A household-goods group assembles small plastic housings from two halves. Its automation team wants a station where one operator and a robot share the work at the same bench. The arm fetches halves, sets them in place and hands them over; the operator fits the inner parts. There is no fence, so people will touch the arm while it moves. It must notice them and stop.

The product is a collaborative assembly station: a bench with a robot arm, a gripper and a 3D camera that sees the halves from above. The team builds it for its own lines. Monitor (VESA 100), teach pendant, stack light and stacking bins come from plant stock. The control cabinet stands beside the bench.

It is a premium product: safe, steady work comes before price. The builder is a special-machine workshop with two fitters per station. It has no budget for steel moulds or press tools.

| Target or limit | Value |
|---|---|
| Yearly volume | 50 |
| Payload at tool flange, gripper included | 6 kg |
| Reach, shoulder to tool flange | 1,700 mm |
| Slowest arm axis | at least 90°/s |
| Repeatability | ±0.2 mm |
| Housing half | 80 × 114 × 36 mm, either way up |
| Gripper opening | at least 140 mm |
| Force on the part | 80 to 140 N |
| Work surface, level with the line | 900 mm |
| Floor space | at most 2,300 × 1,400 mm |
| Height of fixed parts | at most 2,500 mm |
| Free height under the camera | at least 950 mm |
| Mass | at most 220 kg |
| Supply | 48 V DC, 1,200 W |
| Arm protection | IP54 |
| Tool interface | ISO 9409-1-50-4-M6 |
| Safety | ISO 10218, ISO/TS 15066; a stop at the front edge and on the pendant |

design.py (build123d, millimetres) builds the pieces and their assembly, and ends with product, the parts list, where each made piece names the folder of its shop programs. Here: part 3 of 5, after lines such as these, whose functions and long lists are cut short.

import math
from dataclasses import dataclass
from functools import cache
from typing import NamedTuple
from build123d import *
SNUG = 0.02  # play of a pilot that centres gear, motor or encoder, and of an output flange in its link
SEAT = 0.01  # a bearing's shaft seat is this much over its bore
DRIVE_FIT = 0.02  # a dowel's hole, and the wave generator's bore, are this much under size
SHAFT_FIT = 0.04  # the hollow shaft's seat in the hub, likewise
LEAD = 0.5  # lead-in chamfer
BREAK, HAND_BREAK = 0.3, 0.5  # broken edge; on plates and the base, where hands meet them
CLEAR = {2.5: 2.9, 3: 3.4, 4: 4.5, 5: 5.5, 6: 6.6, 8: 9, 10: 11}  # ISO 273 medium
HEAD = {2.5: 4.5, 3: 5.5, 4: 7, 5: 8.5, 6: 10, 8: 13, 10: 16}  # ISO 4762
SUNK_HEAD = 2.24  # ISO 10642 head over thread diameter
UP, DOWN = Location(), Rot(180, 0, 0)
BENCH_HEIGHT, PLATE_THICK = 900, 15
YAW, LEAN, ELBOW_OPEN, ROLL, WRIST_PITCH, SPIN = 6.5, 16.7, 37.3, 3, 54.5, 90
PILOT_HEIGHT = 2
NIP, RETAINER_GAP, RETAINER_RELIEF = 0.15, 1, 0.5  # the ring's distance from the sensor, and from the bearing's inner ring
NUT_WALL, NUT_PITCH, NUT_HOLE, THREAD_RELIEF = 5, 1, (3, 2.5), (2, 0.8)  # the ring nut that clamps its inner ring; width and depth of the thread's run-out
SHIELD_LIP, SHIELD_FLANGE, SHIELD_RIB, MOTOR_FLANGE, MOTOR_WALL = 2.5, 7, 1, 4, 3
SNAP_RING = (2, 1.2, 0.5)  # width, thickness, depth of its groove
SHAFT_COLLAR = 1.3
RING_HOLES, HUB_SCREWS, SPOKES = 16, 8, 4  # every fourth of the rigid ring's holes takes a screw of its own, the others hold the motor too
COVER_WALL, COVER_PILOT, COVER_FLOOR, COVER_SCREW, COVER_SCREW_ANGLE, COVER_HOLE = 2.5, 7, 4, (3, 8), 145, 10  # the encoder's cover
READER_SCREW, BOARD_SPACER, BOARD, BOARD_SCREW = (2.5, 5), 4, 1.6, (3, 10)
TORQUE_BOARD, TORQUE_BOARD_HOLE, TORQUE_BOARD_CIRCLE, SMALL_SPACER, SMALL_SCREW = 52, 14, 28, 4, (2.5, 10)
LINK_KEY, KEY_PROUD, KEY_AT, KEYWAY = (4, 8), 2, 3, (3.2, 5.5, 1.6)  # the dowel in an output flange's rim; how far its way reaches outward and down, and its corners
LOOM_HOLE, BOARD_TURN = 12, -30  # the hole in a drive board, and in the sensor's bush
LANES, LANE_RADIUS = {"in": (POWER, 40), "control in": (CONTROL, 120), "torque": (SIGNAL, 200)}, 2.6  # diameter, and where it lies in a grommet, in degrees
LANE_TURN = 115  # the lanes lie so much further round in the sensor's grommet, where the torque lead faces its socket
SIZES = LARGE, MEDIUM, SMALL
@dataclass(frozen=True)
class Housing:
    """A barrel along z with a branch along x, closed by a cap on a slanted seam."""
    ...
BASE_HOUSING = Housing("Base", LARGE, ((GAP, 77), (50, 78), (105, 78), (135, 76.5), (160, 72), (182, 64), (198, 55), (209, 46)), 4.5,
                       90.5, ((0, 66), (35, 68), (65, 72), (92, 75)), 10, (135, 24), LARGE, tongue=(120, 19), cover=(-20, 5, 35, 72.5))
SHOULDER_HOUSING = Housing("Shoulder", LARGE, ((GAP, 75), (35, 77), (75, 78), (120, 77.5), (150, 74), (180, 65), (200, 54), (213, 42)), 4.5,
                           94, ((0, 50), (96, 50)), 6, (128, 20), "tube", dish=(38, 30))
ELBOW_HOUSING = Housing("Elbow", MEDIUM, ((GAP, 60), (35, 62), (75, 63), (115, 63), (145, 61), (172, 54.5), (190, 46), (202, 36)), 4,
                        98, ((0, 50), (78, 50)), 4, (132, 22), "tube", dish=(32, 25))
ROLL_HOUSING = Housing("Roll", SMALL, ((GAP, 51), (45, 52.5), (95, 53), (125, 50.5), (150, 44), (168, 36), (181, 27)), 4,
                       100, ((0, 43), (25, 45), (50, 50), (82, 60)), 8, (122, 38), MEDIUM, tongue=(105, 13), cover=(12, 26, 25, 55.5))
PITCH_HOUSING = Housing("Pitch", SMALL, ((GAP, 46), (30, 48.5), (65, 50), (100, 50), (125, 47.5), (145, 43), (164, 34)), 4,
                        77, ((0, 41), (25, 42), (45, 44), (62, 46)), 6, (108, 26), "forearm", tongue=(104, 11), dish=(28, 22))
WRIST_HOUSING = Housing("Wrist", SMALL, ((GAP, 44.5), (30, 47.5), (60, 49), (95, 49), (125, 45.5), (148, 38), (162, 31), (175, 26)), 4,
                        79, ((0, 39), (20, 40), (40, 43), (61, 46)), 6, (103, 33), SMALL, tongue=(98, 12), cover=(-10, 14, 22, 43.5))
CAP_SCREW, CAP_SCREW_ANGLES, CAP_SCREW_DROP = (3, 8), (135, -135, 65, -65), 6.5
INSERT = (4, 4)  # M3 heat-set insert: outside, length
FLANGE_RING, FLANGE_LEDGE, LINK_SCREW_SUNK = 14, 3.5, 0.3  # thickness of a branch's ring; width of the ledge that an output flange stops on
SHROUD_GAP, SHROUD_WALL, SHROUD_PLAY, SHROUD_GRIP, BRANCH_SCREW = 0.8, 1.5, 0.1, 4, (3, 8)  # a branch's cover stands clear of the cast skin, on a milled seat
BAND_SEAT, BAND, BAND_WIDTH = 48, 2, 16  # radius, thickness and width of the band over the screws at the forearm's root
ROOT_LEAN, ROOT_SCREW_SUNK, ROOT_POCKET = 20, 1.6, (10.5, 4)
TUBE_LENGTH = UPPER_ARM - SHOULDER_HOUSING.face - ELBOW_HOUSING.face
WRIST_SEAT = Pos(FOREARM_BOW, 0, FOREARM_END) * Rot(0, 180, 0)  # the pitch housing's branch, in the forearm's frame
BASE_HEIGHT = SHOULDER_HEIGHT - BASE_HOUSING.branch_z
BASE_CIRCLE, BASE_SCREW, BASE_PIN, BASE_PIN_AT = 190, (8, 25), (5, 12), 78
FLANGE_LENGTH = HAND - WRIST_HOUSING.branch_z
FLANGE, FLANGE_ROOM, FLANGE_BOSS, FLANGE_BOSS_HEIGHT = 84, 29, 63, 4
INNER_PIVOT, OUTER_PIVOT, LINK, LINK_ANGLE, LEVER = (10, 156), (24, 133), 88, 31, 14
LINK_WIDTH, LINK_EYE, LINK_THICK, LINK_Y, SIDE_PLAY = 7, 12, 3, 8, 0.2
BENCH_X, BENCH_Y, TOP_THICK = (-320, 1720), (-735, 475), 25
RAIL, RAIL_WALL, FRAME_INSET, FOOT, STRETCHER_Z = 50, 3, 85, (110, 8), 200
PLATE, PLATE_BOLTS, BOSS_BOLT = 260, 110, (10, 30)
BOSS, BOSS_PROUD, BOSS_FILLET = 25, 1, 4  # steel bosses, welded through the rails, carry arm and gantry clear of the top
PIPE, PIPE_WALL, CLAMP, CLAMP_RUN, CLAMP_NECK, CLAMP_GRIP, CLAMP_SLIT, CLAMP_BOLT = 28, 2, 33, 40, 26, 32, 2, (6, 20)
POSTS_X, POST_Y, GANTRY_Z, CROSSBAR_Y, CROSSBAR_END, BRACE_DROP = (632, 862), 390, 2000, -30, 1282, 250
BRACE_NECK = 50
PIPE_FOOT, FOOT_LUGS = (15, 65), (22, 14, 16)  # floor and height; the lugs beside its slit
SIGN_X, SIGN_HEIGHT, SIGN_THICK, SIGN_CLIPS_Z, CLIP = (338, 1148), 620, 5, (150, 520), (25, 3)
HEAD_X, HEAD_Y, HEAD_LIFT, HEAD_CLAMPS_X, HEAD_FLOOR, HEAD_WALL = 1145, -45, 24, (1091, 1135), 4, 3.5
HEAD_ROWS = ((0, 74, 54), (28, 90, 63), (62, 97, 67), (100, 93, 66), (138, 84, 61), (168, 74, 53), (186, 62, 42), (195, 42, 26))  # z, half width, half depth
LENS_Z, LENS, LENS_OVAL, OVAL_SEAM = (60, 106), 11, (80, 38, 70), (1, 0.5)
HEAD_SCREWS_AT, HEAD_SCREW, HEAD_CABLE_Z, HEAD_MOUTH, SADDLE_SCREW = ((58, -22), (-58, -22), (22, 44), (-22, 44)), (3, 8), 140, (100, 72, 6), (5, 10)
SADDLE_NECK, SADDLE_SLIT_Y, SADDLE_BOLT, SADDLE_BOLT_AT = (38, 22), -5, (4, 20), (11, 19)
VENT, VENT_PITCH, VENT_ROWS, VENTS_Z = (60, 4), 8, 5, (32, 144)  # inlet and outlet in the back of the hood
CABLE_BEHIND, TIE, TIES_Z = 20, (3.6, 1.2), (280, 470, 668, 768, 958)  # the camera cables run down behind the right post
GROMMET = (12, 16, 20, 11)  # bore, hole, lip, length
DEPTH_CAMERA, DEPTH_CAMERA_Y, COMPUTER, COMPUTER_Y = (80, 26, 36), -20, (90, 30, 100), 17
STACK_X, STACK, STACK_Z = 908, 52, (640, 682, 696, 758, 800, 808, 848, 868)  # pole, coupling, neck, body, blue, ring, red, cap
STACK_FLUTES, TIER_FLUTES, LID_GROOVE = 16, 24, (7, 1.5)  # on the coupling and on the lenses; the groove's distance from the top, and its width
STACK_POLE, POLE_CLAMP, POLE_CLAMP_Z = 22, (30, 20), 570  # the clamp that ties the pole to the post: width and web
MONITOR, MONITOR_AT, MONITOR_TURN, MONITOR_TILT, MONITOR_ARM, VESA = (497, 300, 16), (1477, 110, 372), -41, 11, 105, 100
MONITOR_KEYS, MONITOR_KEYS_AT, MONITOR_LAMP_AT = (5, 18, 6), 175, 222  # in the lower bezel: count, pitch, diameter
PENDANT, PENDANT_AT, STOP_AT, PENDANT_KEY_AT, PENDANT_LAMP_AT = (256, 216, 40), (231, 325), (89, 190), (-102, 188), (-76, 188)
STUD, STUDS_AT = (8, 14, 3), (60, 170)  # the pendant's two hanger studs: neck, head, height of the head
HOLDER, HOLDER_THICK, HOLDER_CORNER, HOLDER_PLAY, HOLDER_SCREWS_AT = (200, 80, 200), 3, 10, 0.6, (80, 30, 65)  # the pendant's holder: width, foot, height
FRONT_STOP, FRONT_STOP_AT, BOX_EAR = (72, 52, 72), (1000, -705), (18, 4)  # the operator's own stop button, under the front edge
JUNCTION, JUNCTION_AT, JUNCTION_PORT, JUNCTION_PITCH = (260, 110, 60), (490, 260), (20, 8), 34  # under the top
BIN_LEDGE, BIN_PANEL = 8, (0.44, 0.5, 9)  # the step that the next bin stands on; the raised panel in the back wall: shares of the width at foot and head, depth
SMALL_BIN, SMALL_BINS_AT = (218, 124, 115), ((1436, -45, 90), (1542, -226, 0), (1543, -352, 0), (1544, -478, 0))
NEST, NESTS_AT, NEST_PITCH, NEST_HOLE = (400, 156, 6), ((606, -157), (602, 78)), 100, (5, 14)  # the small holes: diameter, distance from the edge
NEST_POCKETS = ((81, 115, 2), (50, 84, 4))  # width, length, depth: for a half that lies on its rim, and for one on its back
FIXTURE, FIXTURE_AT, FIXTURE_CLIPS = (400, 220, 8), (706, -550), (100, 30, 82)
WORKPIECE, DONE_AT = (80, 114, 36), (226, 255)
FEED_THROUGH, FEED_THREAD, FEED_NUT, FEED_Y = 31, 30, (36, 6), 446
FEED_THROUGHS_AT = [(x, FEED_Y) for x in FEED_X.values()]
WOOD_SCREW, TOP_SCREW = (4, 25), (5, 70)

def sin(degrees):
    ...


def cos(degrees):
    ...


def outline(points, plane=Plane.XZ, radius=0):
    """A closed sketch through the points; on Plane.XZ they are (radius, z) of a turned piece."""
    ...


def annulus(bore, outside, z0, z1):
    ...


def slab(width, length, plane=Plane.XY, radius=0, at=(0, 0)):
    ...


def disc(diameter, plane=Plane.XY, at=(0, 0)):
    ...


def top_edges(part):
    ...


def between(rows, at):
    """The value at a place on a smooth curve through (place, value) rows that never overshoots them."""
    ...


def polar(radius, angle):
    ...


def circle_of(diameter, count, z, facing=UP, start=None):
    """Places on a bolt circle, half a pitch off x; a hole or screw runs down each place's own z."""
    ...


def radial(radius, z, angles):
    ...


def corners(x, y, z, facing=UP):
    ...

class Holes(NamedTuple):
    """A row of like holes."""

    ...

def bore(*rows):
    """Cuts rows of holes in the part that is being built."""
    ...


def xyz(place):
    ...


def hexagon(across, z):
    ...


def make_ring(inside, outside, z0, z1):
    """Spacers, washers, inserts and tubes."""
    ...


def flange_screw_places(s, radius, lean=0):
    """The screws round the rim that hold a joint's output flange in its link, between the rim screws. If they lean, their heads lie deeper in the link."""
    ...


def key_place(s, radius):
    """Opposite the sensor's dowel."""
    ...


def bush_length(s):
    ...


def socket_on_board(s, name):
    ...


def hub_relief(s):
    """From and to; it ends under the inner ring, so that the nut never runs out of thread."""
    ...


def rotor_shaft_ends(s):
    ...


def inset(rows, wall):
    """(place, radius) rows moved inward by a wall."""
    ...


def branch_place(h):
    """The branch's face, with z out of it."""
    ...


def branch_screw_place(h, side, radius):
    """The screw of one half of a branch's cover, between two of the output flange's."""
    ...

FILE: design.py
# ---------------------------------------------------------------- bench: its frame
LEGS_X = BENCH_X[0] + FRAME_INSET, BENCH_X[1] - FRAME_INSET
LEGS_Y = BENCH_Y[0] + FRAME_INSET, BENCH_Y[1] - FRAME_INSET
FRAME_TOP = BENCH_HEIGHT - TOP_THICK
LEG, LONG_RAIL, CROSS_RAIL = FRAME_TOP - FOOT[1], LEGS_X[1] - LEGS_X[0] - RAIL, LEGS_Y[1] - LEGS_Y[0] - RAIL
TOP_SCREWS_AT = 80, LONG_RAIL / 2, LONG_RAIL - 80
FEED_END = -TOP_THICK - 10
ON_BENCH = Pos(0, 0, BENCH_HEIGHT)
ON_BOSSES = Pos(0, 0, BENCH_HEIGHT + BOSS_PROUD)
BOSSES_AT = [*((x, y) for x in (PLATE_BOLTS, -PLATE_BOLTS) for y in (PLATE_BOLTS, -PLATE_BOLTS)), *((x, POST_Y) for x in POSTS_X)]
BOSS_LENGTH = BOSS_PROUD + TOP_THICK + RAIL + BOSS_FILLET
MONITOR_PLACE = ON_BENCH * Pos(*MONITOR_AT) * Rot(0, 0, MONITOR_TURN)


def rail_holes(kind):
    """A rail runs along z; its y points up in the bench."""
    screws = Holes([Pos(0, -RAIL / 2, z) * Rot(90, 0, 0) for z in TOP_SCREWS_AT], CLEAR[TOP_SCREW[0]], RAIL, sink=2 * TOP_SCREW[0])
    bosses = lambda places: Holes([Pos(0, RAIL / 2, z) * Rot(-90, 0, 0) for z in places], BOSS, RAIL)
    return {"top": (screws,), "posts": (screws, bosses(x - LEGS_X[0] - RAIL / 2 for x in POSTS_X)),
            "arm": (bosses(LEGS_Y[1] - RAIL / 2 - y for y in (PLATE_BOLTS, -PLATE_BOLTS)),), None: ()}[kind]


def make_rail(length, kind=None):
    with BuildPart() as rail:
        extrude(slab(RAIL, RAIL, radius=2 * RAIL_WALL), length)
        extrude(slab(RAIL - 2 * RAIL_WALL, RAIL - 2 * RAIL_WALL, radius=RAIL_WALL), length, mode=Mode.SUBTRACT)
        bore(*rail_holes(kind))
    return rail.part


def boss_thread():
    return Holes([UP], BOSS_BOLT[0], BOSS_BOLT[1] - PLATE_THICK + 3, "tap", True)


def make_boss():
    with BuildPart() as boss:
        extrude(disc(BOSS), -BOSS_LENGTH)
        bore(boss_thread())
    return boss.part


def foot_sketch():
    with BuildSketch() as sketch:
        RectangleRounded(FOOT[0], FOOT[0], 10)
        with Locations((FOOT[0] / 2 - 15, 0), (15 - FOOT[0] / 2, 0)):
            Circle(CLEAR[10] / 2, mode=Mode.SUBTRACT)
    return sketch.sketch


def make_foot():
    with BuildPart() as foot:
        extrude(foot_sketch(), FOOT[1])
    return foot.part


def plate_holes():
    return (Holes(corners(PLATE_BOLTS, PLATE_BOLTS, PLATE_THICK), CLEAR[BOSS_BOLT[0]], PLATE_THICK), Holes(circle_of(BASE_CIRCLE, 4, PLATE_THICK), BASE_SCREW[0], PLATE_THICK, "tap"),
            Holes([Pos(x, 0, PLATE_THICK) for x in (BASE_PIN_AT, -BASE_PIN_AT)], BASE_PIN[0] - DRIVE_FIT, BASE_PIN[1] / 2, "ream", True))


def plate_sketch():
    return slab(PLATE, PLATE, radius=15)


def make_mounting_plate():
    with BuildPart() as plate:
        extrude(plate_sketch(), PLATE_THICK)
        chamfer(plate.edges().filter_by(Plane.XY), HAND_BREAK)
        bore(*plate_holes())
    return plate.part


def nest_screws(size, z):
    return corners(size[0] / 2 - 9, size[1] / 2 - 9, z)


STACK_FOOT_SCREWS = [Pos(24, 0, 4), Pos(44, 0, 4)]
POST_FOOT_SCREWS = [Pos(0, MONITOR_ARM, 0) * p for p in corners(55, 40, 6 - MONITOR_AT[2])]


HOLDER_PLACE = ON_BENCH * Pos(*PENDANT_AT) * Pos(0, PENDANT[2])
HOLDER_SCREWS = [Pos(side * HOLDER_SCREWS_AT[0], y, HOLDER_THICK) for side in (1, -1) for y in HOLDER_SCREWS_AT[1:]]
FRONT_STOP_PLACE, JUNCTION_PLACE = Pos(*FRONT_STOP_AT, FRAME_TOP), Pos(*JUNCTION_AT, FRAME_TOP)


def box_screws(size):
    """Through the two ears of a box that hangs under the top."""
    return [Pos(side * (size[0] + BOX_EAR[0]) / 2, 0, -BOX_EAR[1]) * DOWN for side in (1, -1)]


def box_screw_places():
    return [at * p for at, size in ((FRONT_STOP_PLACE, FRONT_STOP), (JUNCTION_PLACE, JUNCTION)) for p in box_screws(size)]


def wood_screw_places():
    """Every wood screw that holds something on the bench top."""
    return [*(ON_BENCH * Pos(*at) * p for at in NESTS_AT for p in nest_screws(NEST, NEST[2])), *(ON_BENCH * Pos(*FIXTURE_AT) * p for p in nest_screws(FIXTURE, FIXTURE[2])),
            *(ON_BENCH * Pos(STACK_X, POST_Y) * p for p in STACK_FOOT_SCREWS), *(MONITOR_PLACE * p for p in POST_FOOT_SCREWS), *(HOLDER_PLACE * p for p in HOLDER_SCREWS)]


def top_screw_places():
    return [Pos(LEGS_X[0] + RAIL / 2 + x, y, FRAME_TOP - RAIL) * DOWN for y in LEGS_Y for x in TOP_SCREWS_AT]


def top_holes():
    """The top's z = 0 is its upper face."""
    flat = lambda places, z, facing: [Pos(p.position.X, p.position.Y, z) * facing for p in places]
    return (Holes([Pos(*at) for at in BOSSES_AT], BOSS + 2 * BOSS_FILLET + 1, TOP_THICK), Holes(flat(wood_screw_places(), 0, UP), 2.8, 22.3, blind=True),
            Holes(flat(top_screw_places(), -TOP_THICK, DOWN), 3.5, 20.5, blind=True), Holes(flat(box_screw_places(), -TOP_THICK, DOWN), 2.8, 21.3, blind=True))


def top_sketch():
    with BuildSketch() as sketch:
        with Locations((sum(BENCH_X) / 2, sum(BENCH_Y) / 2)):
            RectangleRounded(BENCH_X[1] - BENCH_X[0], BENCH_Y[1] - BENCH_Y[0], 20)
        with Locations(*FEED_THROUGHS_AT):
            Circle(FEED_THROUGH / 2, mode=Mode.SUBTRACT)
    return sketch.sketch


def make_bench_top():
    with BuildPart() as top:
        extrude(top_sketch(), -TOP_THICK)
        bore(*top_holes())
    return top.part


def make_feed_through():
    r = FEED_THREAD / 2
    with BuildPart() as socket:
        revolve(outline([(0, FEED_END), (r, FEED_END, 1), (r, 0), (r + 5, 0), (r + 5, 3, 1), (0, 3)]), Axis.Z)
    return socket.part


def make_feed_nut():
    with BuildPart() as nut:
        extrude(hexagon(FEED_NUT[0], 0), FEED_NUT[1])
        extrude(disc(FEED_THREAD), FEED_NUT[1], mode=Mode.SUBTRACT)
    return nut.part


def make_hung_box(size, ports):
    """A housing under the top, with two ears, and its sockets or glands underneath."""
    with BuildPart() as box:
        extrude(slab(*size[:2], radius=6), -size[2])
        extrude(slab(size[0] + 2 * BOX_EAR[0], BOX_EAR[0], radius=4), -BOX_EAR[1])
        with BuildSketch(Plane.XY.offset(-size[2])):
            with GridLocations(JUNCTION_PITCH, 0, ports, 1):
                Circle(JUNCTION_PORT[0] / 2)
        extrude(amount=-JUNCTION_PORT[1])
        bore(Holes(box_screws(size), CLEAR[WOOD_SCREW[0]], BOX_EAR[1], sink=2 * WOOD_SCREW[0]))
    return box.part


JUNCTION_PORTS = "controller", "tool", "stop", "camera supply", "camera data", "light", "monitor"
NEST_PLACES = [NEST_PITCH * (k - 1.5) for k in range(4)]


def nest_pockets():
    """Sketches, each with its depth."""
    return [(slab(width, length, Plane.XY.offset(NEST[2]), 8, (x, 0)), depth) for x in NEST_PLACES for width, length, depth in NEST_POCKETS]


def nest_holes(size):
    clips = (Holes(fixture_clip_places(), 4, size[2], "tap"),) if size is FIXTURE else ()
    return (Holes(nest_screws(size, size[2]), CLEAR[WOOD_SCREW[0]], size[2], sink=2 * WOOD_SCREW[0]),
            Holes([Pos(0, side * (size[1] / 2 - NEST_HOLE[1]), size[2]) for side in (1, -1)], NEST_HOLE[0], size[2]), *clips)


def fixture_clip_places():
    x, front, rear = FIXTURE_CLIPS
    return [Pos(side * x, y, FIXTURE[2]) for side in (1, -1) for y in (-front, rear)]


def nest_sketch(size):
    return slab(*size[:2], radius=5)


def make_nest(size):
    with BuildPart() as nest:
        extrude(nest_sketch(size), size[2])
        for pocket, depth in nest_pockets() if size is NEST else ():
            extrude(pocket, -depth, mode=Mode.SUBTRACT)
        rims = [edge for face in nest.faces().filter_by(Plane.XY) for rim in face.inner_wires() for edge in rim.edges()]
        chamfer(top_edges(nest) + rims, HAND_BREAK)
        bore(*nest_holes(size))
    return nest.part


def make_fixture_clip():
    with BuildPart() as clip:
        extrude(outline([(-11, 0), (11, 0), (11, 8), (8, 14), (4.5, 14), (4.5, 4), (-4.5, 4), (-4.5, 14), (-8, 14), (-11, 8)]), 9, both=True)
        bore(Holes([Pos(0, 0, 4)], CLEAR[4], 4))
    return clip.part


# ---------------------------------------------------------------- gantry, sign and camera head
POST_FLOOR = BENCH_HEIGHT + BOSS_PROUD + PIPE_FOOT[0]

POST, BOOM = GANTRY_Z - CLAMP_NECK - POST_FLOOR, POST_Y + CLAMP_RUN / 2 - CROSSBAR_Y - CLAMP_NECK
CROSSBAR, BRACE = CROSSBAR_END - POSTS_X[0] + CLAMP_RUN / 2, round(BRACE_DROP / cos(45)) - 2 * BRACE_NECK


def make_pipe(length):
    return make_ring(PIPE - 2 * PIPE_WALL, PIPE, 0, length)


def clamp_bolt_place(angle):
    along = (CLAMP_NECK if angle == 90 else BRACE_NECK) - CLAMP_BOLT[0]
    return Pos(along * cos(angle), along * sin(angle), 9)


def clamp_thread(angle):
    return Holes([clamp_bolt_place(angle) * Pos(0, 0, -9 - CLAMP_SLIT / 2)], CLAMP_BOLT[0], CLAMP / 2 - CLAMP_SLIT / 2, "tap")


def make_clamp_half(angle, threaded):
    """Half of a pipe joint: one pipe runs through along x, the other ends in it at the angle."""
    neck, start = (CLAMP_NECK, -CLAMP_RUN / 2) if angle == 90 else (BRACE_NECK, -CLAMP_RUN / 2 - 4)
    run, branch = Plane.YZ, Plane(origin=(0, 0, 0), z_dir=(cos(angle), sin(angle), 0))
    with BuildPart() as half:
        extrude(disc(CLAMP, run.offset(start)), CLAMP_RUN + 28 * (angle != 90))
        extrude(disc(CLAMP - 0.4, branch), neck + CLAMP_GRIP)
        extrude(disc(PIPE, run), 80, both=True, mode=Mode.SUBTRACT)
        extrude(disc(PIPE, branch.offset(neck - 0.5)), 80, mode=Mode.SUBTRACT)
        split(bisect_by=Plane.XY.offset(-CLAMP_SLIT / 2 if threaded else CLAMP_SLIT / 2), keep=Keep.BOTTOM if threaded else Keep.TOP)
        at = clamp_bolt_place(angle)
        bore(*([clamp_thread(angle)] if threaded else [Holes([at], CLEAR[CLAMP_BOLT[0]], 9), Holes([at * Pos(0, 0, 9)], HEAD[CLAMP_BOLT[0]] + 0.5, 9, "bore", True)]))
    return half.part


FOOT_BOLT_PLACE = Pos(-FOOT_LUGS[0] / 2, PIPE / 2 + FOOT_LUGS[1] / 2 + 1, PIPE_FOOT[1] - FOOT_LUGS[2] / 2) * Rot(0, -90, 0)


def far_side(at, thread, near, whole):
    """The thread beyond a clamp's slit, for a bolt that bears at a place; near: from there to the slit's middle."""
    return Holes([at * Pos(0, 0, -near - CLAMP_SLIT / 2)], thread, whole - near - CLAMP_SLIT / 2, "tap")


def foot_thread():
    return far_side(FOOT_BOLT_PLACE, CLAMP_BOLT[0], FOOT_LUGS[0] / 2, FOOT_LUGS[0])


def make_pipe_foot():
    (floor, height), (width, depth, tall) = PIPE_FOOT, FOOT_LUGS
    with BuildPart() as foot:
        extrude(disc(CLAMP), height)
        extrude(slab(width, depth + PIPE / 2, Plane.XY.offset(height - tall), at=(0, (depth + PIPE / 2) / 2 + 1)), tall)
        extrude(disc(PIPE, Plane.XY.offset(floor)), height, mode=Mode.SUBTRACT)
        extrude(slab(CLAMP_SLIT, CLAMP, Plane.XY.offset(floor + 5), at=(0, CLAMP / 2)), height, mode=Mode.SUBTRACT)
        bore(Holes([Pos(0, 0, floor)], CLEAR[BOSS_BOLT[0]], floor), Holes([FOOT_BOLT_PLACE], CLEAR[CLAMP_BOLT[0]], width / 2), foot_thread())
    return foot.part


POLE_AT = STACK_X - POSTS_X[1]
POLE_BOLT_PLACE = Pos((PIPE - STACK_POLE) / 4 + POLE_AT / 2, POLE_CLAMP[1] / 2, 0) * Rot(-90, 0, 0)


def pole_clamp_thread():
    return far_side(POLE_BOLT_PLACE, CLAMP_BOLT[0], POLE_CLAMP[1] / 2, POLE_CLAMP[1])


def make_pole_clamp(threaded):
    """Half of a twin clamp round the right post and the stack light's pole."""
    width, web = POLE_CLAMP
    with BuildPart() as half:
        with BuildSketch():
            Rectangle(POLE_AT, web, align=(Align.MIN, Align.CENTER))
            for x, diameter in ((0, PIPE), (POLE_AT, STACK_POLE)):
                add(disc(diameter + CLAMP - PIPE, at=(x, 0)))
                add(disc(diameter, at=(x, 0)), mode=Mode.SUBTRACT)
        extrude(amount=width / 2, both=True)
        split(bisect_by=Plane.XZ.offset(CLAMP_SLIT / 2 if threaded else -CLAMP_SLIT / 2), keep=Keep.TOP if threaded else Keep.BOTTOM)
        bore(pole_clamp_thread() if threaded else Holes([POLE_BOLT_PLACE], CLEAR[CLAMP_BOLT[0]], web / 2))
    return half.part


def make_cable_tie():
    width, thick = TIE
    with BuildPart() as tie:
        for more, mode in ((2 * thick, Mode.ADD), (0, Mode.SUBTRACT)):
            extrude(disc(PIPE + more), width, mode=mode)
            extrude(slab(12 + more, CABLE_BEHIND + 3 + more, radius=3 + more / 2, at=(0, (CABLE_BEHIND + 3) / 2)), width, mode=mode)
        extrude(slab(4, 5, at=(-PIPE / 2 - 2.5, 0)), width)
    return tie.part


def make_pipe_plug():
    shank = PIPE / 2 - PIPE_WALL + 0.2
    with BuildPart() as plug:
        revolve(outline([(0, -12), (shank, -12, 1), (shank, 0), (PIPE / 2, 0), (PIPE / 2, 5, 2), (0, 5)]), Axis.Z)
    return plug.part


def saddle_bolt_places():
    return [Pos(side * SADDLE_BOLT_AT[0], -SADDLE_NECK[1] / 2, SADDLE_BOLT_AT[1]) * Rot(90, 0, 0) for side in (1, -1)]


def saddle_threads():
    return (Holes([Pos(0, 0, HEAD_LIFT)], SADDLE_SCREW[0], 7, "tap", True),
            *(far_side(at, SADDLE_BOLT[0], SADDLE_NECK[1] / 2 + SADDLE_SLIT_Y, SADDLE_NECK[1]) for at in saddle_bolt_places()))


def make_saddle_clamp():
    length, width = SADDLE_NECK
    with BuildPart() as saddle:
        extrude(disc(CLAMP, Plane.YZ), length / 2, both=True)
        extrude(slab(length, width, Plane.XY.offset(8)), HEAD_LIFT - 8)
        extrude(disc(5, Plane.XZ), CLAMP / 2 + 1)
        extrude(disc(PIPE, Plane.YZ), length / 2, both=True, mode=Mode.SUBTRACT)
        extrude(slab(length, CLAMP_SLIT, at=(0, SADDLE_SLIT_Y)), HEAD_LIFT, mode=Mode.SUBTRACT)
        bore(Holes(saddle_bolt_places(), CLEAR[SADDLE_BOLT[0]], width / 2 + SADDLE_SLIT_Y), *saddle_threads())
    return saddle.part


def make_sign_clip():
    width, base = CLIP
    with BuildPart() as clip:
        extrude(disc(PIPE + 4), width)
        extrude(slab(width, base + 2, at=(0, -PIPE / 2 - base / 2 + 1)), width)
        extrude(disc(PIPE), width, mode=Mode.SUBTRACT)
        extrude(slab(PIPE - 4, PIPE, at=(0, PIPE / 2)), width, mode=Mode.SUBTRACT)
    return clip.part


def sign_sketch():
    return slab(SIGN_X[1] - SIGN_X[0], SIGN_HEIGHT, radius=2)


def make_sign():
    with BuildPart() as sign:
        extrude(sign_sketch(), SIGN_THICK)
    return sign.part


def head_section(z, wall=0.0):
    """A full oval, at a height in the camera head."""
    half = [between(inset([(row[0], row[k]) for row in HEAD_ROWS], wall), z) for k in (1, 2)]
    with BuildSketch(Plane.XY.offset(z)) as sketch:
        RectangleRounded(2 * half[0], 2 * half[1], 0.78 * half[1])
    return sketch.sketch


def head_screw_places(z):
    return [Pos(x, y, z) * DOWN for x, y in HEAD_SCREWS_AT]


def lens_places():
    return [Pos(0, 2 - between([(row[0], row[2]) for row in HEAD_ROWS], LENS_OVAL[0]), LENS_OVAL[0]) * Rot(88, 0, 0) * Pos(0, z - LENS_OVAL[0], 0) for z in LENS_Z]


HEAD_CABLE_PLACE = radial(HEAD_ROWS[4][1] + 3, HEAD_CABLE_Z, [180])[0]


def make_grommet():
    inside, hole, lip, length = GROMMET
    with BuildPart() as grommet:
        revolve(outline([(inside / 2, -length), (hole / 2 + 0.2, -length, 1), (hole / 2 + 0.2, 0), (lip / 2, 0), (lip / 2, 2, 1), (inside / 2, 2, LEAD)]), Axis.Z)
    return grommet.part


def make_camera_hood():
    top, (mouth_x, mouth_y, floor), (oval_z, oval_width, oval_height) = HEAD_ROWS[-1][0], HEAD_MOUTH, LENS_OVAL
    heights = [top * sin(90 * k / 15) for k in range(14)] + [top]
    with BuildPart() as hood:
        loft([head_section(z) for z in heights])
        loft([head_section(floor + z * (top - floor - HEAD_WALL - 2) / top, HEAD_WALL) for z in heights], mode=Mode.SUBTRACT)
        extrude(slab(mouth_x, mouth_y, radius=4), floor + 1, mode=Mode.SUBTRACT)
        with BuildSketch(Plane(lens_places()[0] * Pos(0, oval_z - LENS_Z[0], 0))):
            Ellipse(oval_width / 2, oval_height / 2)
        extrude(amount=6, mode=Mode.SUBTRACT)
        with BuildSketch(Plane(lens_places()[0] * Pos(0, oval_z - LENS_Z[0], -OVAL_SEAM[1]))):
            Ellipse(oval_width / 2 + OVAL_SEAM[0] / 2, oval_height / 2 + OVAL_SEAM[0] / 2)
            Ellipse(oval_width / 2 - OVAL_SEAM[0] / 2, oval_height / 2 - OVAL_SEAM[0] / 2, mode=Mode.SUBTRACT)
        extrude(amount=6, mode=Mode.SUBTRACT)
        with BuildSketch(Plane.XZ):
            with Locations(*[(0, z) for z in VENTS_Z]):
                with GridLocations(0, VENT_PITCH, 1, VENT_ROWS):
                    SlotOverall(*VENT)
        extrude(amount=-100, mode=Mode.SUBTRACT)
        bore(Holes(lens_places(), LENS + 0.2, 6), Holes(head_screw_places(0), INSERT[0], floor), Holes([HEAD_CABLE_PLACE], GROMMET[1], 20, above=6))
    return hood.part


def saddle_screw_places():
    return [Pos(x - HEAD_X, CROSSBAR_Y - HEAD_Y, HEAD_FLOOR) for x in HEAD_CLAMPS_X]


def head_floor_sketch():
    with BuildSketch() as sketch:
        add(head_section(0))
        add(slab(DEPTH_CAMERA[0] - 8, DEPTH_CAMERA[1] - 8, radius=4, at=(0, DEPTH_CAMERA_Y)), mode=Mode.SUBTRACT)
    return sketch.sketch


def head_floor_holes():
    return (Holes(head_screw_places(0), CLEAR[HEAD_SCREW[0]], HEAD_FLOOR), Holes(saddle_screw_places(), CLEAR[SADDLE_SCREW[0]], HEAD_FLOOR, sink=SUNK_HEAD * SADDLE_SCREW[0]),
            Holes(device_screw_places(0), CLEAR[HEAD_SCREW[0]], HEAD_FLOOR))


def device_screw_places(z):
    """Two screws for the depth camera's ears, then two for the computer."""
    return [Pos(x, y, z) * DOWN for x, y in ((44, DEPTH_CAMERA_Y), (-44, DEPTH_CAMERA_Y), (35, COMPUTER_Y), (15, COMPUTER_Y))]


def make_head_floor():
    with BuildPart() as floor:
        extrude(head_floor_sketch(), HEAD_FLOOR)
        bore(*head_floor_holes())
    return floor.part


def device_threads(first):
    return Holes(device_screw_places(0)[first:first + 2], HEAD_SCREW[0], 6, "tap", True)


def make_depth_camera():
    with BuildPart() as camera:
        extrude(slab(*DEPTH_CAMERA[:2], radius=5, at=(0, DEPTH_CAMERA_Y)), DEPTH_CAMERA[2])
        extrude(slab(DEPTH_CAMERA[0] + 17, 10, radius=3, at=(0, DEPTH_CAMERA_Y)), 9)
        bore(device_threads(0), Holes([Pos(x, DEPTH_CAMERA_Y, 0) * DOWN for x in (-24, 0, 24)], 12, 2, "bore", True))
    return camera.part


def make_computer():
    with BuildPart() as computer:
        extrude(slab(*COMPUTER[:2], radius=4, at=(0, COMPUTER_Y)), COMPUTER[2])
        bore(device_threads(2))
    return computer.part


def make_lens():
    with BuildPart() as lens:
        revolve(outline([(0, -14), (LENS / 2, -14), (LENS / 2, 0), (LENS / 2 + 0.8, 0), (LENS / 2 + 0.8, 0.8), (LENS / 2 - 1.5, 0.8), (0, 0.2)]), Axis.Z)
    return lens.part


# ---------------------------------------------------------------- stack light, monitor, pendant, bins and workpieces
def make_stack_pole():
    pole, coupling, neck, body = STACK_Z[:4]
    with BuildPart() as stand:
        revolve(outline([(0, 0), (STACK_POLE / 2, 0), (STACK_POLE / 2, pole), (21, pole, 3), (21, coupling, 3), (12, coupling), (12, neck), (STACK / 2 - 3, neck, 4), (STACK / 2 - 3, body - 8),
                         (STACK / 2, body - 8), (STACK / 2, body), (0, body)]), Axis.Z)
        with BuildSketch(Plane.XY.offset(pole + 8)):
            with PolarLocations(21, STACK_FLUTES):
                Circle(1.2)
        extrude(amount=coupling - pole - 18, mode=Mode.SUBTRACT)
        extrude(slab(66, 26, radius=5, at=(20, 0)), 4)
        bore(Holes(STACK_FOOT_SCREWS, CLEAR[WOOD_SCREW[0]], 4, sink=2 * WOOD_SCREW[0]))
    return stand.part


def make_stack_tier(k, shy=0):
    with BuildPart() as tier:
        revolve(outline([(0, STACK_Z[k]), (STACK / 2 - shy, STACK_Z[k]), (STACK / 2 - shy, STACK_Z[k + 1], 4 if k == 6 else LEAD), (0, STACK_Z[k + 1])]), Axis.Z)
        if shy:
            with BuildSketch(Plane.XY.offset(STACK_Z[k] + 2)):
                with PolarLocations(STACK / 2 - shy + 0.6, TIER_FLUTES):
                    Circle(1.2)
            extrude(amount=STACK_Z[k + 1] - STACK_Z[k] - 4, mode=Mode.SUBTRACT)
        if k == 6:
            revolve(annulus(STACK - 2, STACK + 2, STACK_Z[-1] - sum(LID_GROOVE), STACK_Z[-1] - LID_GROOVE[0]), Axis.Z, mode=Mode.SUBTRACT)
    return tier.part


MONITOR_BACK = 42
MONITOR_LEAN = Rot(-MONITOR_TILT, 0, 0)


def vesa_places(y):
    return [Pos(i * VESA / 2, y, k * VESA / 2) * Rot(-90, 0, 0) for i in (1, -1) for k in (1, -1)]


def vesa_threads():
    return Holes(vesa_places(MONITOR_BACK), 4, 9, "tap", True)


def screen_sketch(y):
    return slab(MONITOR[0] - 26, MONITOR[1] - 34, Plane.XZ.offset(-y), at=(0, 4))


def make_monitor():
    width, height, thick = MONITOR
    with BuildPart() as monitor:
        extrude(slab(width, height, Plane.XZ, 5), -thick)
        loft([slab(width - 50, height - 40, Plane.XZ.offset(-thick), 20), slab(width - 190, height - 130, Plane.XZ.offset(-MONITOR_BACK), 20)])
        extrude(screen_sketch(0), -3, mode=Mode.SUBTRACT)
        with BuildSketch(Plane.XZ):
            with Locations((MONITOR_KEYS_AT, 11 - height / 2)), GridLocations(MONITOR_KEYS[1], 0, MONITOR_KEYS[0], 1):
                Circle(MONITOR_KEYS[2] / 2)
            add(slab(6, 3, radius=1, at=(MONITOR_LAMP_AT, 4 - height / 2)))
        extrude(amount=0.8)
        bore(vesa_threads())
    return monitor.part


def make_monitor_screen():
    with BuildPart() as screen:
        extrude(screen_sketch(1.5), -1.5)
    return screen.part


def make_monitor_post():
    with BuildPart() as post:
        extrude(slab(140, 110, Plane.XY.offset(-MONITOR_AT[2]), 12, (0, MONITOR_ARM)), 6)
        extrude(slab(58, 32, Plane.XY.offset(-MONITOR_AT[2]), 6, (0, MONITOR_ARM)), MONITOR_AT[2] + 30)
        extrude(slab(12, 90, Plane.XZ.offset(-MONITOR_ARM), 5, (0, -230)), 20, both=True, mode=Mode.SUBTRACT)
        head = Plane(MONITOR_LEAN * Plane.XZ.offset(-MONITOR_BACK).location)
        extrude(slab(VESA + 16, VESA + 16, head, 8), -4)
        extrude(slab(40, 40, head, 6), MONITOR_BACK - MONITOR_ARM)
        bore(Holes([MONITOR_LEAN * p for p in vesa_places(MONITOR_BACK + 4)], CLEAR[4], 4), Holes(POST_FOOT_SCREWS, CLEAR[WOOD_SCREW[0]], 6, sink=2 * WOOD_SCREW[0]))
    return post.part


def pendant_screen_sketch(y, room=0):
    return slab(PENDANT[0] - 46 + 2 * room, 136 + 2 * room, Plane.XZ.offset(-y), at=(0, 88))


def make_pendant():
    width, height, thick = PENDANT
    with BuildPart() as pendant:
        extrude(slab(width, height, Plane.XZ, 22, (0, height / 2)), -thick)
        fillet(pendant.edges().filter_by(Plane.XZ), 5)
        for side in (1, -1):
            at, neck = (side * STUDS_AT[0], STUDS_AT[1]), HOLDER_THICK + HOLDER_PLAY
            extrude(disc(STUD[0], Plane.XZ.offset(-thick), at), -neck)
            extrude(disc(STUD[1], Plane.XZ.offset(-thick - neck), at), -STUD[2])
        extrude(pendant_screen_sketch(0, 1.2), -1.5, mode=Mode.SUBTRACT)
        extrude(disc(14, Plane.YZ.offset(-width / 2), (thick / 2, 150)), -18)
        extrude(disc(7, Plane.XZ, PENDANT_KEY_AT), 1)
        extrude(slab(35, 4, Plane.XZ, 1.5, PENDANT_LAMP_AT), -1, mode=Mode.SUBTRACT)
    return pendant.part


def holder_slots(plane, top):
    """For the pendant's studs; top: where the holder's upper edge lies on the plane's y."""
    width, depth = STUD[0] + HOLDER_PLAY, HOLDER[2] - STUDS_AT[1] + 1
    with BuildSketch(plane) as sketch:
        with Locations((STUDS_AT[0], top), (-STUDS_AT[0], top)):
            SlotCenterToCenter(2 * depth, width, 90)
    return sketch.sketch


def holder_holes():
    return Holes(HOLDER_SCREWS, CLEAR[WOOD_SCREW[0]], HOLDER_THICK, sink=2 * WOOD_SCREW[0])


def make_pendant_holder():
    """It stands right behind the stop button: a slap of 200 N bends it to 130 MPa."""
    (width, foot, height), thick = HOLDER, HOLDER_THICK
    with BuildPart() as holder:
        with BuildSketch(Plane.YZ) as section:
            add(outline([(0, 0), (foot, 0), (foot, thick), (thick, thick), (thick, height), (0, height)], Plane.XY))
            fillet(section.vertices().sort_by_distance((thick, thick))[0], thick)
            fillet(section.vertices().sort_by_distance((0, 0))[0], 2 * thick)
        extrude(amount=width / 2, both=True)
        fillet(holder.edges().filter_by(Axis.Y).group_by(Axis.Z)[-1] + holder.edges().filter_by(Axis.Z).group_by(Axis.Y)[-1], HOLDER_CORNER)
        extrude(holder_slots(Plane.XZ, height), -thick, mode=Mode.SUBTRACT)
        bore(holder_holes())
    return holder.part


def make_pendant_screen():
    with BuildPart() as screen:
        extrude(pendant_screen_sketch(0.5), -1)
    return screen.part


def make_stop_button():
    with BuildPart() as button:
        revolve(outline([(0, 0), (10, 0), (10, 10), (15.5, 10), (15.5, 20, 3), (0, 21)]), Axis.Z)
    return button.part


def make_open_bin(size, ribs):
    """A stacking bin, open toward -y."""
    width, length, height, lip, overhang = size
    wall, rim, front, back, side = 3, 7, -length / 2, length / 2 - 7, width / 2 - 7
    flank = [(back - 4, 0), (back, height), (front + overhang, height), (front, lip), (front + overhang * 0.55, lip * 0.4), (front + overhang * 0.6, 0)]
    room = [(back - 4 - wall, wall), (back - wall, height + 1), (front - 1, height + 1), (front - 1, lip), (front + wall, lip), (front + overhang * 0.55 + wall, lip * 0.4), (front + overhang * 0.6 + wall, wall)]
    band = [(back + rim, height), (front + overhang, height), (front, lip), (front + 7, lip - 9), (front + overhang + 7, height - 15), (back + rim, height - 15)]
    foot, head, proud = BIN_PANEL
    panel = [(foot * width / 2, 0), (head * width / 2, height), (-head * width / 2, height), (-foot * width / 2, 0)]
    with BuildPart() as box:
        extrude(outline(flank, Plane.YZ), side, both=True)
        extrude(outline(band, Plane.YZ), width / 2, both=True)
        for k in range(ribs):
            y = back - (k + 0.75) * (back - front - overhang) / (ribs + 0.05)
            extrude(slab(width + 1, 9, at=(0, y)), height - 1)
        with BuildSketch(Plane(origin=(0, front + overhang * 0.275, lip * 0.7), x_dir=(1, 0, 0), z_dir=(0, -lip * 0.6, -overhang * 0.55))):  # the frame for a label
            Rectangle(width * 0.4, lip * 0.55)
            Rectangle(width * 0.4 - 10, lip * 0.55 - 8, mode=Mode.SUBTRACT)
        extrude(amount=2.5, both=True)
        with BuildPart(mode=Mode.SUBTRACT):
            extrude(outline(room, Plane.YZ), side - wall, both=True)
            extrude(outline(panel, Plane.XZ.offset(wall + proud - back)), -proud - 1, mode=Mode.SUBTRACT)
        extrude(slab(width - 2 * wall, length - 2 * wall, Plane.XY.offset(height - BIN_LEDGE)), BIN_LEDGE, mode=Mode.SUBTRACT)
    return box.part


def make_small_bin():
    length, width, height = SMALL_BIN
    with BuildPart() as box:
        extrude(slab(length - 12, width - 12, radius=4), height)
        extrude(slab(length, width, Plane.XY.offset(height - 13), 4), 13)
        with Locations(*[(side * (length / 2 - inward), 0, 0) for side in (1, -1) for inward in (18, 32)]):
            Box(5, width - 4, height - 5, align=(Align.CENTER, Align.CENTER, Align.MIN))
        with Locations(*[(0, side * (width / 2 - 22), 0) for side in (1, -1)]):
            Box(length - 4, 5, height - 5, align=(Align.CENTER, Align.CENTER, Align.MIN))
        extrude(slab(length - 17, width - 17, Plane.XY.offset(2.5), 3), height, mode=Mode.SUBTRACT)
    return box.part


def facets(shy, z):
    x, y = WORKPIECE[0] / 2 - shy, WORKPIECE[1] / 2 - shy
    return outline([(x, y, 0.4 * x), (-x, y, 0.4 * x), (-x, -y, 0.4 * x), (x, -y, 0.4 * x)], Plane.XY.offset(z))


def make_workpiece():
    """Half of the yellow housing that is put together here, open side up."""
    height = WORKPIECE[2]
    with BuildPart() as half:
        loft([facets(17, 0), facets(2, 17), facets(0, height)], ruled=True)
        loft([facets(18.5, 3), facets(5, 18), facets(3, height)], ruled=True, mode=Mode.SUBTRACT)
        extrude(disc(20, Plane.XZ, (0, height)), WORKPIECE[1], both=True, mode=Mode.SUBTRACT)
        for side in (1, -1):
            extrude(slab(9, 8, Plane.XZ, at=(side * 6.5, 9)), WORKPIECE[1], both=True, mode=Mode.SUBTRACT)
    return half.part


def make_workpiece_latch():
    with BuildPart() as latch:
        extrude(slab(WORKPIECE[1] - 34, 22, Plane.YZ.offset(WORKPIECE[0] / 2), 3), 3)
    return latch.part


# ---------------------------------------------------------------- the skeleton
class Joint(NamedTuple):
    name: str
    housing: Housing
    frame: Location  # of the housing
    output: Location  # the same axis, turned with the link that the output drives
    body: str  # carries the housing
    other: str  # carries the output
    link: str  # the copy that the output drives
    seat: tuple = ()  # of the screws round its output flange: the link's radius there, how far they are sunk, their lean

    size = property(lambda j: j.housing.size)


BASE_PLACE = ON_BOSSES * Pos(0, 0, PLATE_THICK)
OUT_1 = BASE_PLACE * Pos(0, 0, BASE_HEIGHT)
AXIS_1 = OUT_1 * Rot(0, 0, 90 + YAW)
OUT_2 = AXIS_1 * branch_place(BASE_HOUSING)
AXIS_2 = OUT_2 * Rot(0, 0, 180 + LEAN)
TUBE_PLACE = AXIS_2 * branch_place(SHOULDER_HOUSING)
AXIS_3 = TUBE_PLACE * Pos(0, 0, TUBE_LENGTH) * DOWN * branch_place(ELBOW_HOUSING).inverse()
OUT_3 = AXIS_3 * Rot(0, 0, -ELBOW_OPEN)
AXIS_4 = OUT_3 * branch_place(ROLL_HOUSING).inverse()
OUT_4 = AXIS_4 * Rot(0, 0, 180 - ROLL)
FOREARM_PLACE = OUT_4 * DOWN
AXIS_5 = FOREARM_PLACE * WRIST_SEAT * branch_place(PITCH_HOUSING).inverse()
OUT_5 = AXIS_5 * Rot(0, 0, 180 + WRIST_PITCH)
AXIS_6 = OUT_5 * branch_place(WRIST_HOUSING).inverse()
OUT_6 = AXIS_6 * Rot(0, 0, SPIN)
FLANGE_PLACE = OUT_6 * DOWN
TOOL = FLANGE_PLACE * Pos(0, 0, FLANGE_LENGTH)

JOINTS = (Joint("base", BASE_HOUSING, AXIS_1, OUT_1, "turret", "bench", "Base-1"),
          Joint("shoulder", SHOULDER_HOUSING, AXIS_2, OUT_2, "upper arm", "turret", "Base housing-1", (BASE_HOUSING.cover[3], LINK_SCREW_SUNK, 0)),
          Joint("elbow", ELBOW_HOUSING, AXIS_3, OUT_3, "upper arm", "elbow link", "Roll housing-1", (ROLL_HOUSING.cover[3], LINK_SCREW_SUNK, 0)),
          Joint("roll", ROLL_HOUSING, AXIS_4, OUT_4, "elbow link", "forearm", "Forearm-1", (BAND_SEAT, ROOT_SCREW_SUNK, ROOT_LEAN)),
          Joint("pitch", PITCH_HOUSING, AXIS_5, OUT_5, "forearm", "wrist", "Wrist housing-1", (WRIST_HOUSING.cover[3], LINK_SCREW_SUNK, 0)),
          Joint("flange", WRIST_HOUSING, AXIS_6, OUT_6, "wrist", "hand", "Tool flange-1"))
FLANGED = [j for j in JOINTS if j.seat]  # these plug into their links by an output flange; base and tool flange are screwed straight to the sensor
SQUARE = [j for j in FLANGED if not j.seat[2]]  # the roll joint's screws lean, so it has a flange of its own
COVERED = [j for j in JOINTS if j.housing.cover]
HERE = (Location(),)


def fixed(size, places=HERE):
    """Places in the housing of every joint of that size."""
    return [j.frame * at for j in JOINTS if size in (j.size, None) for at in places]


def turning(size, places=HERE):
    """Places on the output of every joint of that size."""
    return [j.output * at for j in JOINTS if size in (j.size, None) for at in places]


def flanged(size, places=HERE, among=FLANGED):
    """Places on the output flange of every joint of that size."""
    return [j.output * at for j in among if j.size is size for at in places]


def link_screw_places(j):
    radius, sunk, lean = j.seat
    return [j.output * at for at in flange_screw_places(j.size, radius - sunk, lean)]


def link_key_place(j):
    return j.output * key_place(j.size, j.size.flange[0] / 2 + KEY_PROUD - LINK_KEY[1])


def loom_grommet_places(j):
    """In the sensor's bush, and in the drive board."""
    return j.output * Rot(0, 0, 2 * LANES["control in"][1] + LANE_TURN) * Pos(0, 0, -PILOT_HEIGHT) * DOWN, j.frame * Pos(0, 0, j.size.board_z + BOARD)


def shroud_screw_places(j):
    return [j.frame * branch_screw_place(j.housing, side, j.housing.cover[3] + SHROUD_GRIP) for side in (1, -1)]


def board_place(j):
    return j.frame * Pos(0, 0, j.size.board_z) * Rot(0, 0, BOARD_TURN)


def plug_places(*sockets):
    return [board_place(j) * Pos(*socket_on_board(j.size, socket), BOARD) for j in JOINTS for socket in sockets]


def copies(part, places):
    return [at * part for at in places]


def link_place(side, pivot, angle=LINK_ANGLE, along=0):
    """A finger's link: x runs to its tip, y outward, z across the gripper."""
    start = Plane(origin=(pivot[0] + along * sin(LINK_ANGLE), 0, pivot[1] + along * cos(LINK_ANGLE)), x_dir=(sin(angle), 0, cos(angle)), z_dir=(0, 1, 0))
    return TOOL * Rot(0, 0, 90 - 90 * side) * start.location


OUTER_LINKS = [link_place(side, OUTER_PIVOT) for side in (1, -1)]
INNER_LINKS = [link_place(side, INNER_PIVOT) for side in (1, -1)]
FINGERTIPS = [link_place(side, INNER_PIVOT, 0, LINK) for side in (1, -1)]
PLATES = Pos(0, 0, LINK_Y), Pos(0, 0, -LINK_Y - LINK_THICK)
FLANGE_BOARD_PLACE = FLANGE_PLACE * Rot(0, 0, 90) * Pos(0, 0, FLANGE_ROOM - SMALL_SPACER) * DOWN
YOKE_PLACE = TOOL * Pos(0, 0, OUTER_PIVOT[1])

TEES = [*(Plane(origin=(x, POST_Y, GANTRY_Z), x_dir=(0, -1, 0), z_dir=(1, 0, 0)).location for x in POSTS_X), *(Pos(x, CROSSBAR_Y, GANTRY_Z) for x in POSTS_X)]
WYES = [*(Plane(origin=(x, POST_Y, GANTRY_Z - BRACE_DROP), x_dir=(0, 0, 1), z_dir=(1, 0, 0)).location for x in POSTS_X),
        *(Plane(origin=(x, POST_Y - BRACE_DROP, GANTRY_Z), x_dir=(0, 1, 0), z_dir=(-1, 0, 0)).location for x in POSTS_X)]
HEAD_PLACE = Pos(HEAD_X, HEAD_Y, GANTRY_Z + HEAD_LIFT)
HOOD_PLACE = HEAD_PLACE * Pos(0, 0, HEAD_FLOOR)
POST_FEET, SADDLES = [ON_BOSSES * Pos(x, POST_Y) for x in POSTS_X], [Pos(x, CROSSBAR_Y, GANTRY_Z) for x in HEAD_CLAMPS_X]
POLE_CLAMP_PLACE = ON_BENCH * Pos(POSTS_X[1], POST_Y, POLE_CLAMP_Z)
STACK_PLACE, PENDANT_PLACE = ON_BENCH * Pos(STACK_X, POST_Y), ON_BENCH * Pos(*PENDANT_AT)
FRONT_BUTTON_PLACE = FRONT_STOP_PLACE * Pos(0, -FRONT_STOP[1] / 2, -FRONT_STOP[2] / 2) * Rot(90, 0, 0)
DONE_PLACE = ON_BENCH * Pos(*DONE_AT, WORKPIECE[2]) * Rot(0, 0, -90)
ALONG_X, ALONG_Y = Rot(0, 90, 0) * Rot(0, 0, 90), Rot(90, 0, 0)  # a rail's z along +x or -y, its y up
RAIL_Z = FRAME_TOP - RAIL / 2


# ---------------------------------------------------------------- names, fastening and order of a joint's copies
def named(j, piece, count, among):
    """A joint's copies of a piece that several joints have."""
    return numbers(piece, (among.index(j) + 1) * count, among.index(j) * count + 1) if j in among else []


def parts_of(j):
    """The names of a joint's copies by what they do."""
    s = j.size
    counts = {"rim screw": s.mount[5], "link screw": s.mount[5], "case screw": s.retainer[2], "hub screw": HUB_SCREWS, "spline screw": RING_HOLES // 4, "motor screw": 3 * RING_HOLES // 4,
              "brake screw": 3, "bearing inner ring": 2, "bearing outer ring": 2}
    common = {"Torque board": 1, "Small spacer": 2, "Small board screw": 2, "Strain gauge": SPOKES, "Sensor dowel": 1, "Closing screw": 2, "Reader screw": 2, "Encoder cover screw": 2,
              "Board spacer": 3, "Board screw": 3, "Power plug": 2, "Motor plug": 1, "Loom grommet": 2, "Cap insert": len(CAP_SCREW_ANGLES), "Cap screw": len(CAP_SCREW_ANGLES)}
    alike = lambda piece: [other for other in {"output flange": SQUARE, "rim screw": FLANGED, "link screw": FLANGED}.get(piece, JOINTS) if other.size is s]
    own = {piece: named(j, f"{s.name} {piece}", counts.get(piece, 1), alike(piece)) for piece in joint_pieces(s)}
    own["output flange"] += ["Roll output flange-1"] * (j in FLANGED and j not in SQUARE)
    return {**own, **{piece.lower(): named(j, piece, count, JOINTS) for piece, count in common.items()},
            "rim screw": own["rim screw"] or numbers("Base rim screw" if j is JOINTS[0] else "Flange screw", s.mount[5]),
            "drive board": named(j, "Large drive board", 1, JOINTS[:3]) + named(j, "Small drive board", 1, JOINTS[3:]), "bridge pad": named(j, "Bridge pad", 1, JOINTS[:3]),
            "shroud": [f"{j.housing.name} shroud {side}-1" for side in ("left", "right") if j in COVERED], "shroud screw": named(j, "Shroud screw", 2, COVERED), "link key": named(j, "Link key", 1, FLANGED),
            "housing": [f"{j.housing.name} housing-1"], "cap": [f"{j.housing.name} cap-1"], "cap seal": [f"{j.housing.name} cap seal-1"], "link": [j.link], "seat": own["output flange"] or [j.link]}


def made(folder, material, finish, **more):
    return {"folder": folder, "material": material, "finish": finish, **more}


def bought(name, finish, material, grams, **more):
    return {"bought": name, "finish": finish, "material": material, "grams": grams, **more}


def screw(size, standard="ISO4762"):
    return {"bought": f"{standard} M{size[0]}x{size[1]}"}


def hard_pin(size):
    return bought("hardened dowel pin ISO 8734 {} x {}".format(*size), "steel", "bearing steel", round(0.00617 * size[0] ** 2 * size[1], 1))

def joint_pieces(s):
    folder = lambda piece: f"{s.name} {piece}".lower().replace(" ", "_")
    seal = lambda size, rubber, grams: bought("rotary lip seal {} x {} x {}, ".format(*size) + rubber, "black rubber", f"rubber {rubber}", grams)
    thread = lambda male, end: [{"male": male, "d": s.roller[0], "pitch": NUT_PITCH, "from": [0, 0, s.roller_z - s.nut], "to": [0, 0, end]}]
    k = SIZES.index(s)
    gear = f"strain wave gear size {s.gear}, {s.ratio}:1, cup type (CSG-{s.gear}-{s.ratio}-2A)"
    roller = f"crossed roller bearing RB{s.roller[0]}{s.roller[2]} UU, {s.roller[0]} x {s.roller[1]} x {s.roller[2]}"
    ball = "thin ball bearing {}-2RS, {} x {} x {}".format(*s.code_ball)
    motor = f"frameless brushless motor {s.motor[0]} x {s.motor[4]}, 48 V {(730, 380, 200)[k]} W, {(2.6, 1.2, 0.5)[k]} N m rated, {(8, 3.6, 1.6)[k]} N m peak"
    brake = f"spring-applied brake {s.brake[0]} x {s.brake[1]}, 24 V {(8, 6, 5)[k]} W, {(4, 2, 0.6)[k]} N m"
    encoder = f"dual absolute encoder for a {s.shaft[0]} mm hollow shaft, 20 bit, 5 V"
    return {
        "output flange": made(folder("output flange"), "aluminium 7075-T6", "aluminium"),
        "link screw": screw(s.flange[3:], "ISO10642"),
        "rim screw": screw((s.mount[4], s.sensor[6])),
        "torque sensor": made(folder("torque sensor"), "alloy steel 42CrMo4", "blackened steel"),  # all 42CrMo4 is bought quenched and tempered
        "cable bush": bought(f"plain bush {LOOM_HOLE} x {s.centre} x {bush_length(s):g}, PA6", "white plastic", "PA6", (3.4, 1.5, 0.6)[k]),
        "output hub": made(folder("output hub"), "aluminium 7075-T6", "aluminium", threads=thread(True, hub_relief(s)[0])),
        "ring nut": made(folder("ring nut"), "steel C45", "blackened steel", threads=thread(False, s.roller_z)),
        "hub dowel": hard_pin(s.dowel),
        "hollow shaft": made(folder("hollow shaft"), "stainless steel 304", "stainless steel"),
        "crossed roller inner ring": bought(roller, "steel", "bearing steel", (290, 125, 65)[k]),
        "crossed roller outer ring": bought(roller, "steel", "bearing steel", (410, 175, 95)[k]),
        "gear case": made(folder("gear case"), "aluminium 7075-T6", "aluminium"),
        "retaining ring": made(folder("retaining ring"), s.retainer[3], "blackened steel" if "steel" in s.retainer[3] else "aluminium"),
        "case screw": screw((s.mount[4], s.mount[6])),  # class 12.9
        "lip seal": seal(s.seals[0], "NBR", (9, 5, 3)[k]),
        "flexspline": bought(gear, "steel", "alloy steel", (110, 60, 50)[k]),
        "hub screw": screw((s.cup[5], s.hub_screw)),  # class 12.9, into steel
        "circular spline": bought(gear, "blackened steel", "ductile iron", (430, 185, 130)[k]),
        "spline screw": screw((s.ring[4], s.spline_screw)),
        "wave generator": bought(gear, "steel", "bearing steel", (350, 175, 100)[k]),
        "input seal": seal(s.seals[1], "FKM", (1.6, 1.5, 1)[k]),
        "inner seal": seal(s.seals[2], "FKM", (1, 0.7, 0.6)[k]),
        "end shield": made(folder("end shield"), "aluminium 6061-T6", "aluminium"),
        "snap ring": bought(f"snap ring for a {s.ball[2]} mm bore, {SNAP_RING[1]} thick", "blackened steel", "spring steel", (2, 1.7, 1.4)[k], flexible=True),
        "motor housing": made(folder("motor housing"), "aluminium 6061-T6", "aluminium"),
        "motor screw": screw((s.ring[4], s.motor_screw)),
        "stator": bought(motor, "copper", "electrical steel", (620, 330, 140)[k]),
        "rotor": bought(motor, "dark grey paint", "steel", (290, 100, 40)[k]),
        "rotor shaft": made(folder("rotor shaft"), "alloy steel 42CrMo4", "steel"),
        "bearing inner ring": {"bought": f"BEARING {s.ball[0]}"},
        "bearing outer ring": {"bought": f"BEARING {s.ball[0]}"},
        "wave spring": bought(f"wave spring for a {s.ball[2]} mm bore, free height 2", "blackened steel", "spring steel", 1),
        "brake": bought(brake, "zinc steel", "steel", (480, 270, 150)[k]),
        "brake disc": bought(brake, "dark grey paint", "steel", (45, 25, 15)[k]),
        "brake screw": screw(s.brake[4:]),
        "motor code disc": bought(f"encoder code disc, magnetic, bore {s.tail}", "blackened steel", "aluminium", (12, 10, 8)[k]),
        "output code disc": bought(f"encoder code disc, magnetic, bore {s.shaft[0]}", "blackened steel", "aluminium", (8, 6, 4)[k]),
        "code bearing inner ring": bought(ball, "steel", "bearing steel", (3, 2.5, 1.7)[k]),
        "code bearing outer ring": bought(ball, "steel", "bearing steel", (4, 3.4, 2.3)[k]),
        "encoder reader": bought(encoder, "green plastic", "FR4", (15, 9, 6)[k]),
        "encoder cover": made(folder("encoder cover"), "aluminium 6061-T6", "aluminium"),
        "loom tie": bought(f"cable tie {TIE[0]} x {(370, 300, 250)[k]}", "white plastic", "PA6", (1.5, 1.2, 1)[k]),
    }


def toleranced(face, rounds, levels=(), position=0.025, angle=0):
    """A point (radius, z) on the face that a piece seats by; its round seats as diameter, height and fit, the first of them the datum of the others;
    and its faces as radius, height and plus or minus."""
    at = lambda radius, z: xyz(Pos(*polar(radius, angle), z))
    return {"general": "ISO 2768-mK", "datums": [at(*face), at(rounds[0][0] / 2, rounds[0][1])],
            "features": [*({"at": at(d / 2, z), "size": fit, "ra": 0.8, **({"position": position} if k else {})} for k, (d, z, fit) in enumerate(rounds)),
                         *({"at": at(radius, z), "place": band} for radius, z, band in levels)]}


def seat_tolerances(s):
    """The chain that centres gear, motor and encoder on the output bearing, held closer than the lathe's usual.
    The faces with 0.05 keep the motor's code disc within 0.35 of its air gap, and the output's within 0.1."""
    roller, rear, step, end = (s.roller_z + s.roller_end) / 2, s.ring_end + SHIELD_FLANGE, s.brake_z - COVER_PILOT, rotor_shaft_ends(s)[1]
    seats = {
        "output flange": flange_tolerances(s),
        "torque sensor": toleranced((s.spokes[0] - 1, s.sensor[3]), [(s.centre, s.sensor[3] - 1.5, "H7")]),
        "output hub": toleranced((s.roller[0] / 2 + 1.5, s.roller_end), [(s.roller[0] + SEAT, roller, "js6"), (s.cup[3] - SNUG, s.cup_z + 1, "js6"), (s.centre - SNUG, s.sensor[3] - 1, "js6"),
                                                                         (s.shaft[0] - SHAFT_FIT, roller, "H7")]),
        "hollow shaft": toleranced((s.shaft[1] / 2 + 0.3, s.hollow_z), [(s.shaft[0], roller, "js6")], [(s.shaft[1] / 2 + 0.2, s.hollow_end, 0.1)]),
        "gear case": toleranced((s.roller[1] / 2 - 1.5, s.roller_end), [(s.roller[1], roller, "H7"), (s.ring[2], s.ring_z - 2, "H7")],
                                [(s.roller[1] / 2 + 1.5, s.roller_z + NIP, 0.03)]),  # leaves a nip of 0.02 on the narrowest bearing
        "end shield": toleranced((s.ring[3] / 2, s.ring_end), [(s.ring[0], s.ring_end - 1, "H7"), (s.ball[2], s.front_ball_z + 2, "H6"), (s.motor[0] - SNUG, rear + 2, "js6")],
                                 [(s.ball[2] / 2 - 1, s.front_ball_z, 0.05), (s.ring[3] / 2, rear, 0.05)]),
        "rotor shaft": toleranced((s.ball[1] / 2 + SHAFT_COLLAR / 2, s.front_ball_end), [(s.ball[1] + SEAT, s.front_ball_z + 2, "js5"), (s.ball[1] + SEAT, s.rear_ball_z + 2, "js5"), (s.tail, s.ring_end, "js5")],
                                  [(s.shaft[2] / 2 + 0.4, end, 0.05)], 0.01, 180),
        "motor housing": toleranced((s.ring[3] / 2, rear), [(s.motor[0], rear + 2, "H7"), (s.ball[2], s.rear_ball_z + 2, "H7"), (s.cover_bore - SNUG, s.brake_z - 2, "js6")],
                                    [(s.cover_bore / 2 + 0.7, step, 0.05)]),
        "encoder cover": toleranced((s.cover_bore / 2 + 1, step), [(s.cover_bore, s.brake_z - 2, "H7"), (s.code_ball[2], s.floor_z + 2, "H7")], [(s.cover_bore / 2 - 2, s.floor_z, 0.05)]),
    }
    return {f"{s.name} {piece}": entry for piece, entry in seats.items()}


def flange_tolerances(s):
    return toleranced((s.flange[0] / 2 - 2, -s.flange[1]), [(s.flange[0] - SNUG, 1.5 - s.flange[1], "js6")])


def link_tolerances(s, at):
    """The ledge and the bore for an output flange, in a link whose face lies at a place."""
    ledge, wall = (xyz(at * Pos(*polar(s.flange[0] / 2 - inward, 180 / s.mount[5]), z)) for inward, z in ((1.5, -s.flange[1]), (0, 1.5 - s.flange[1])))
    return {"datums": [ledge, wall], "features": [{"at": wall, "size": "H7", "ra": 1.6}]}


def way(place, z=1):
    """The direction of a place's z axis."""
    return [round(v * z, 6) for v in Plane(place).z_dir]


def put(names, direction=(0, 0, 1), travel=30, **more):
    return {"put": [names] if isinstance(names, str) else names, "from": list(direction), "travel": travel, **more}


def one_by_one(names, places, travel=25):
    return [put(name, way(at), travel) for name, at in zip(names, places)]


def numbers(piece, last, first=1):
    return [f"{piece}-{k}" for k in range(first, last + 1)]
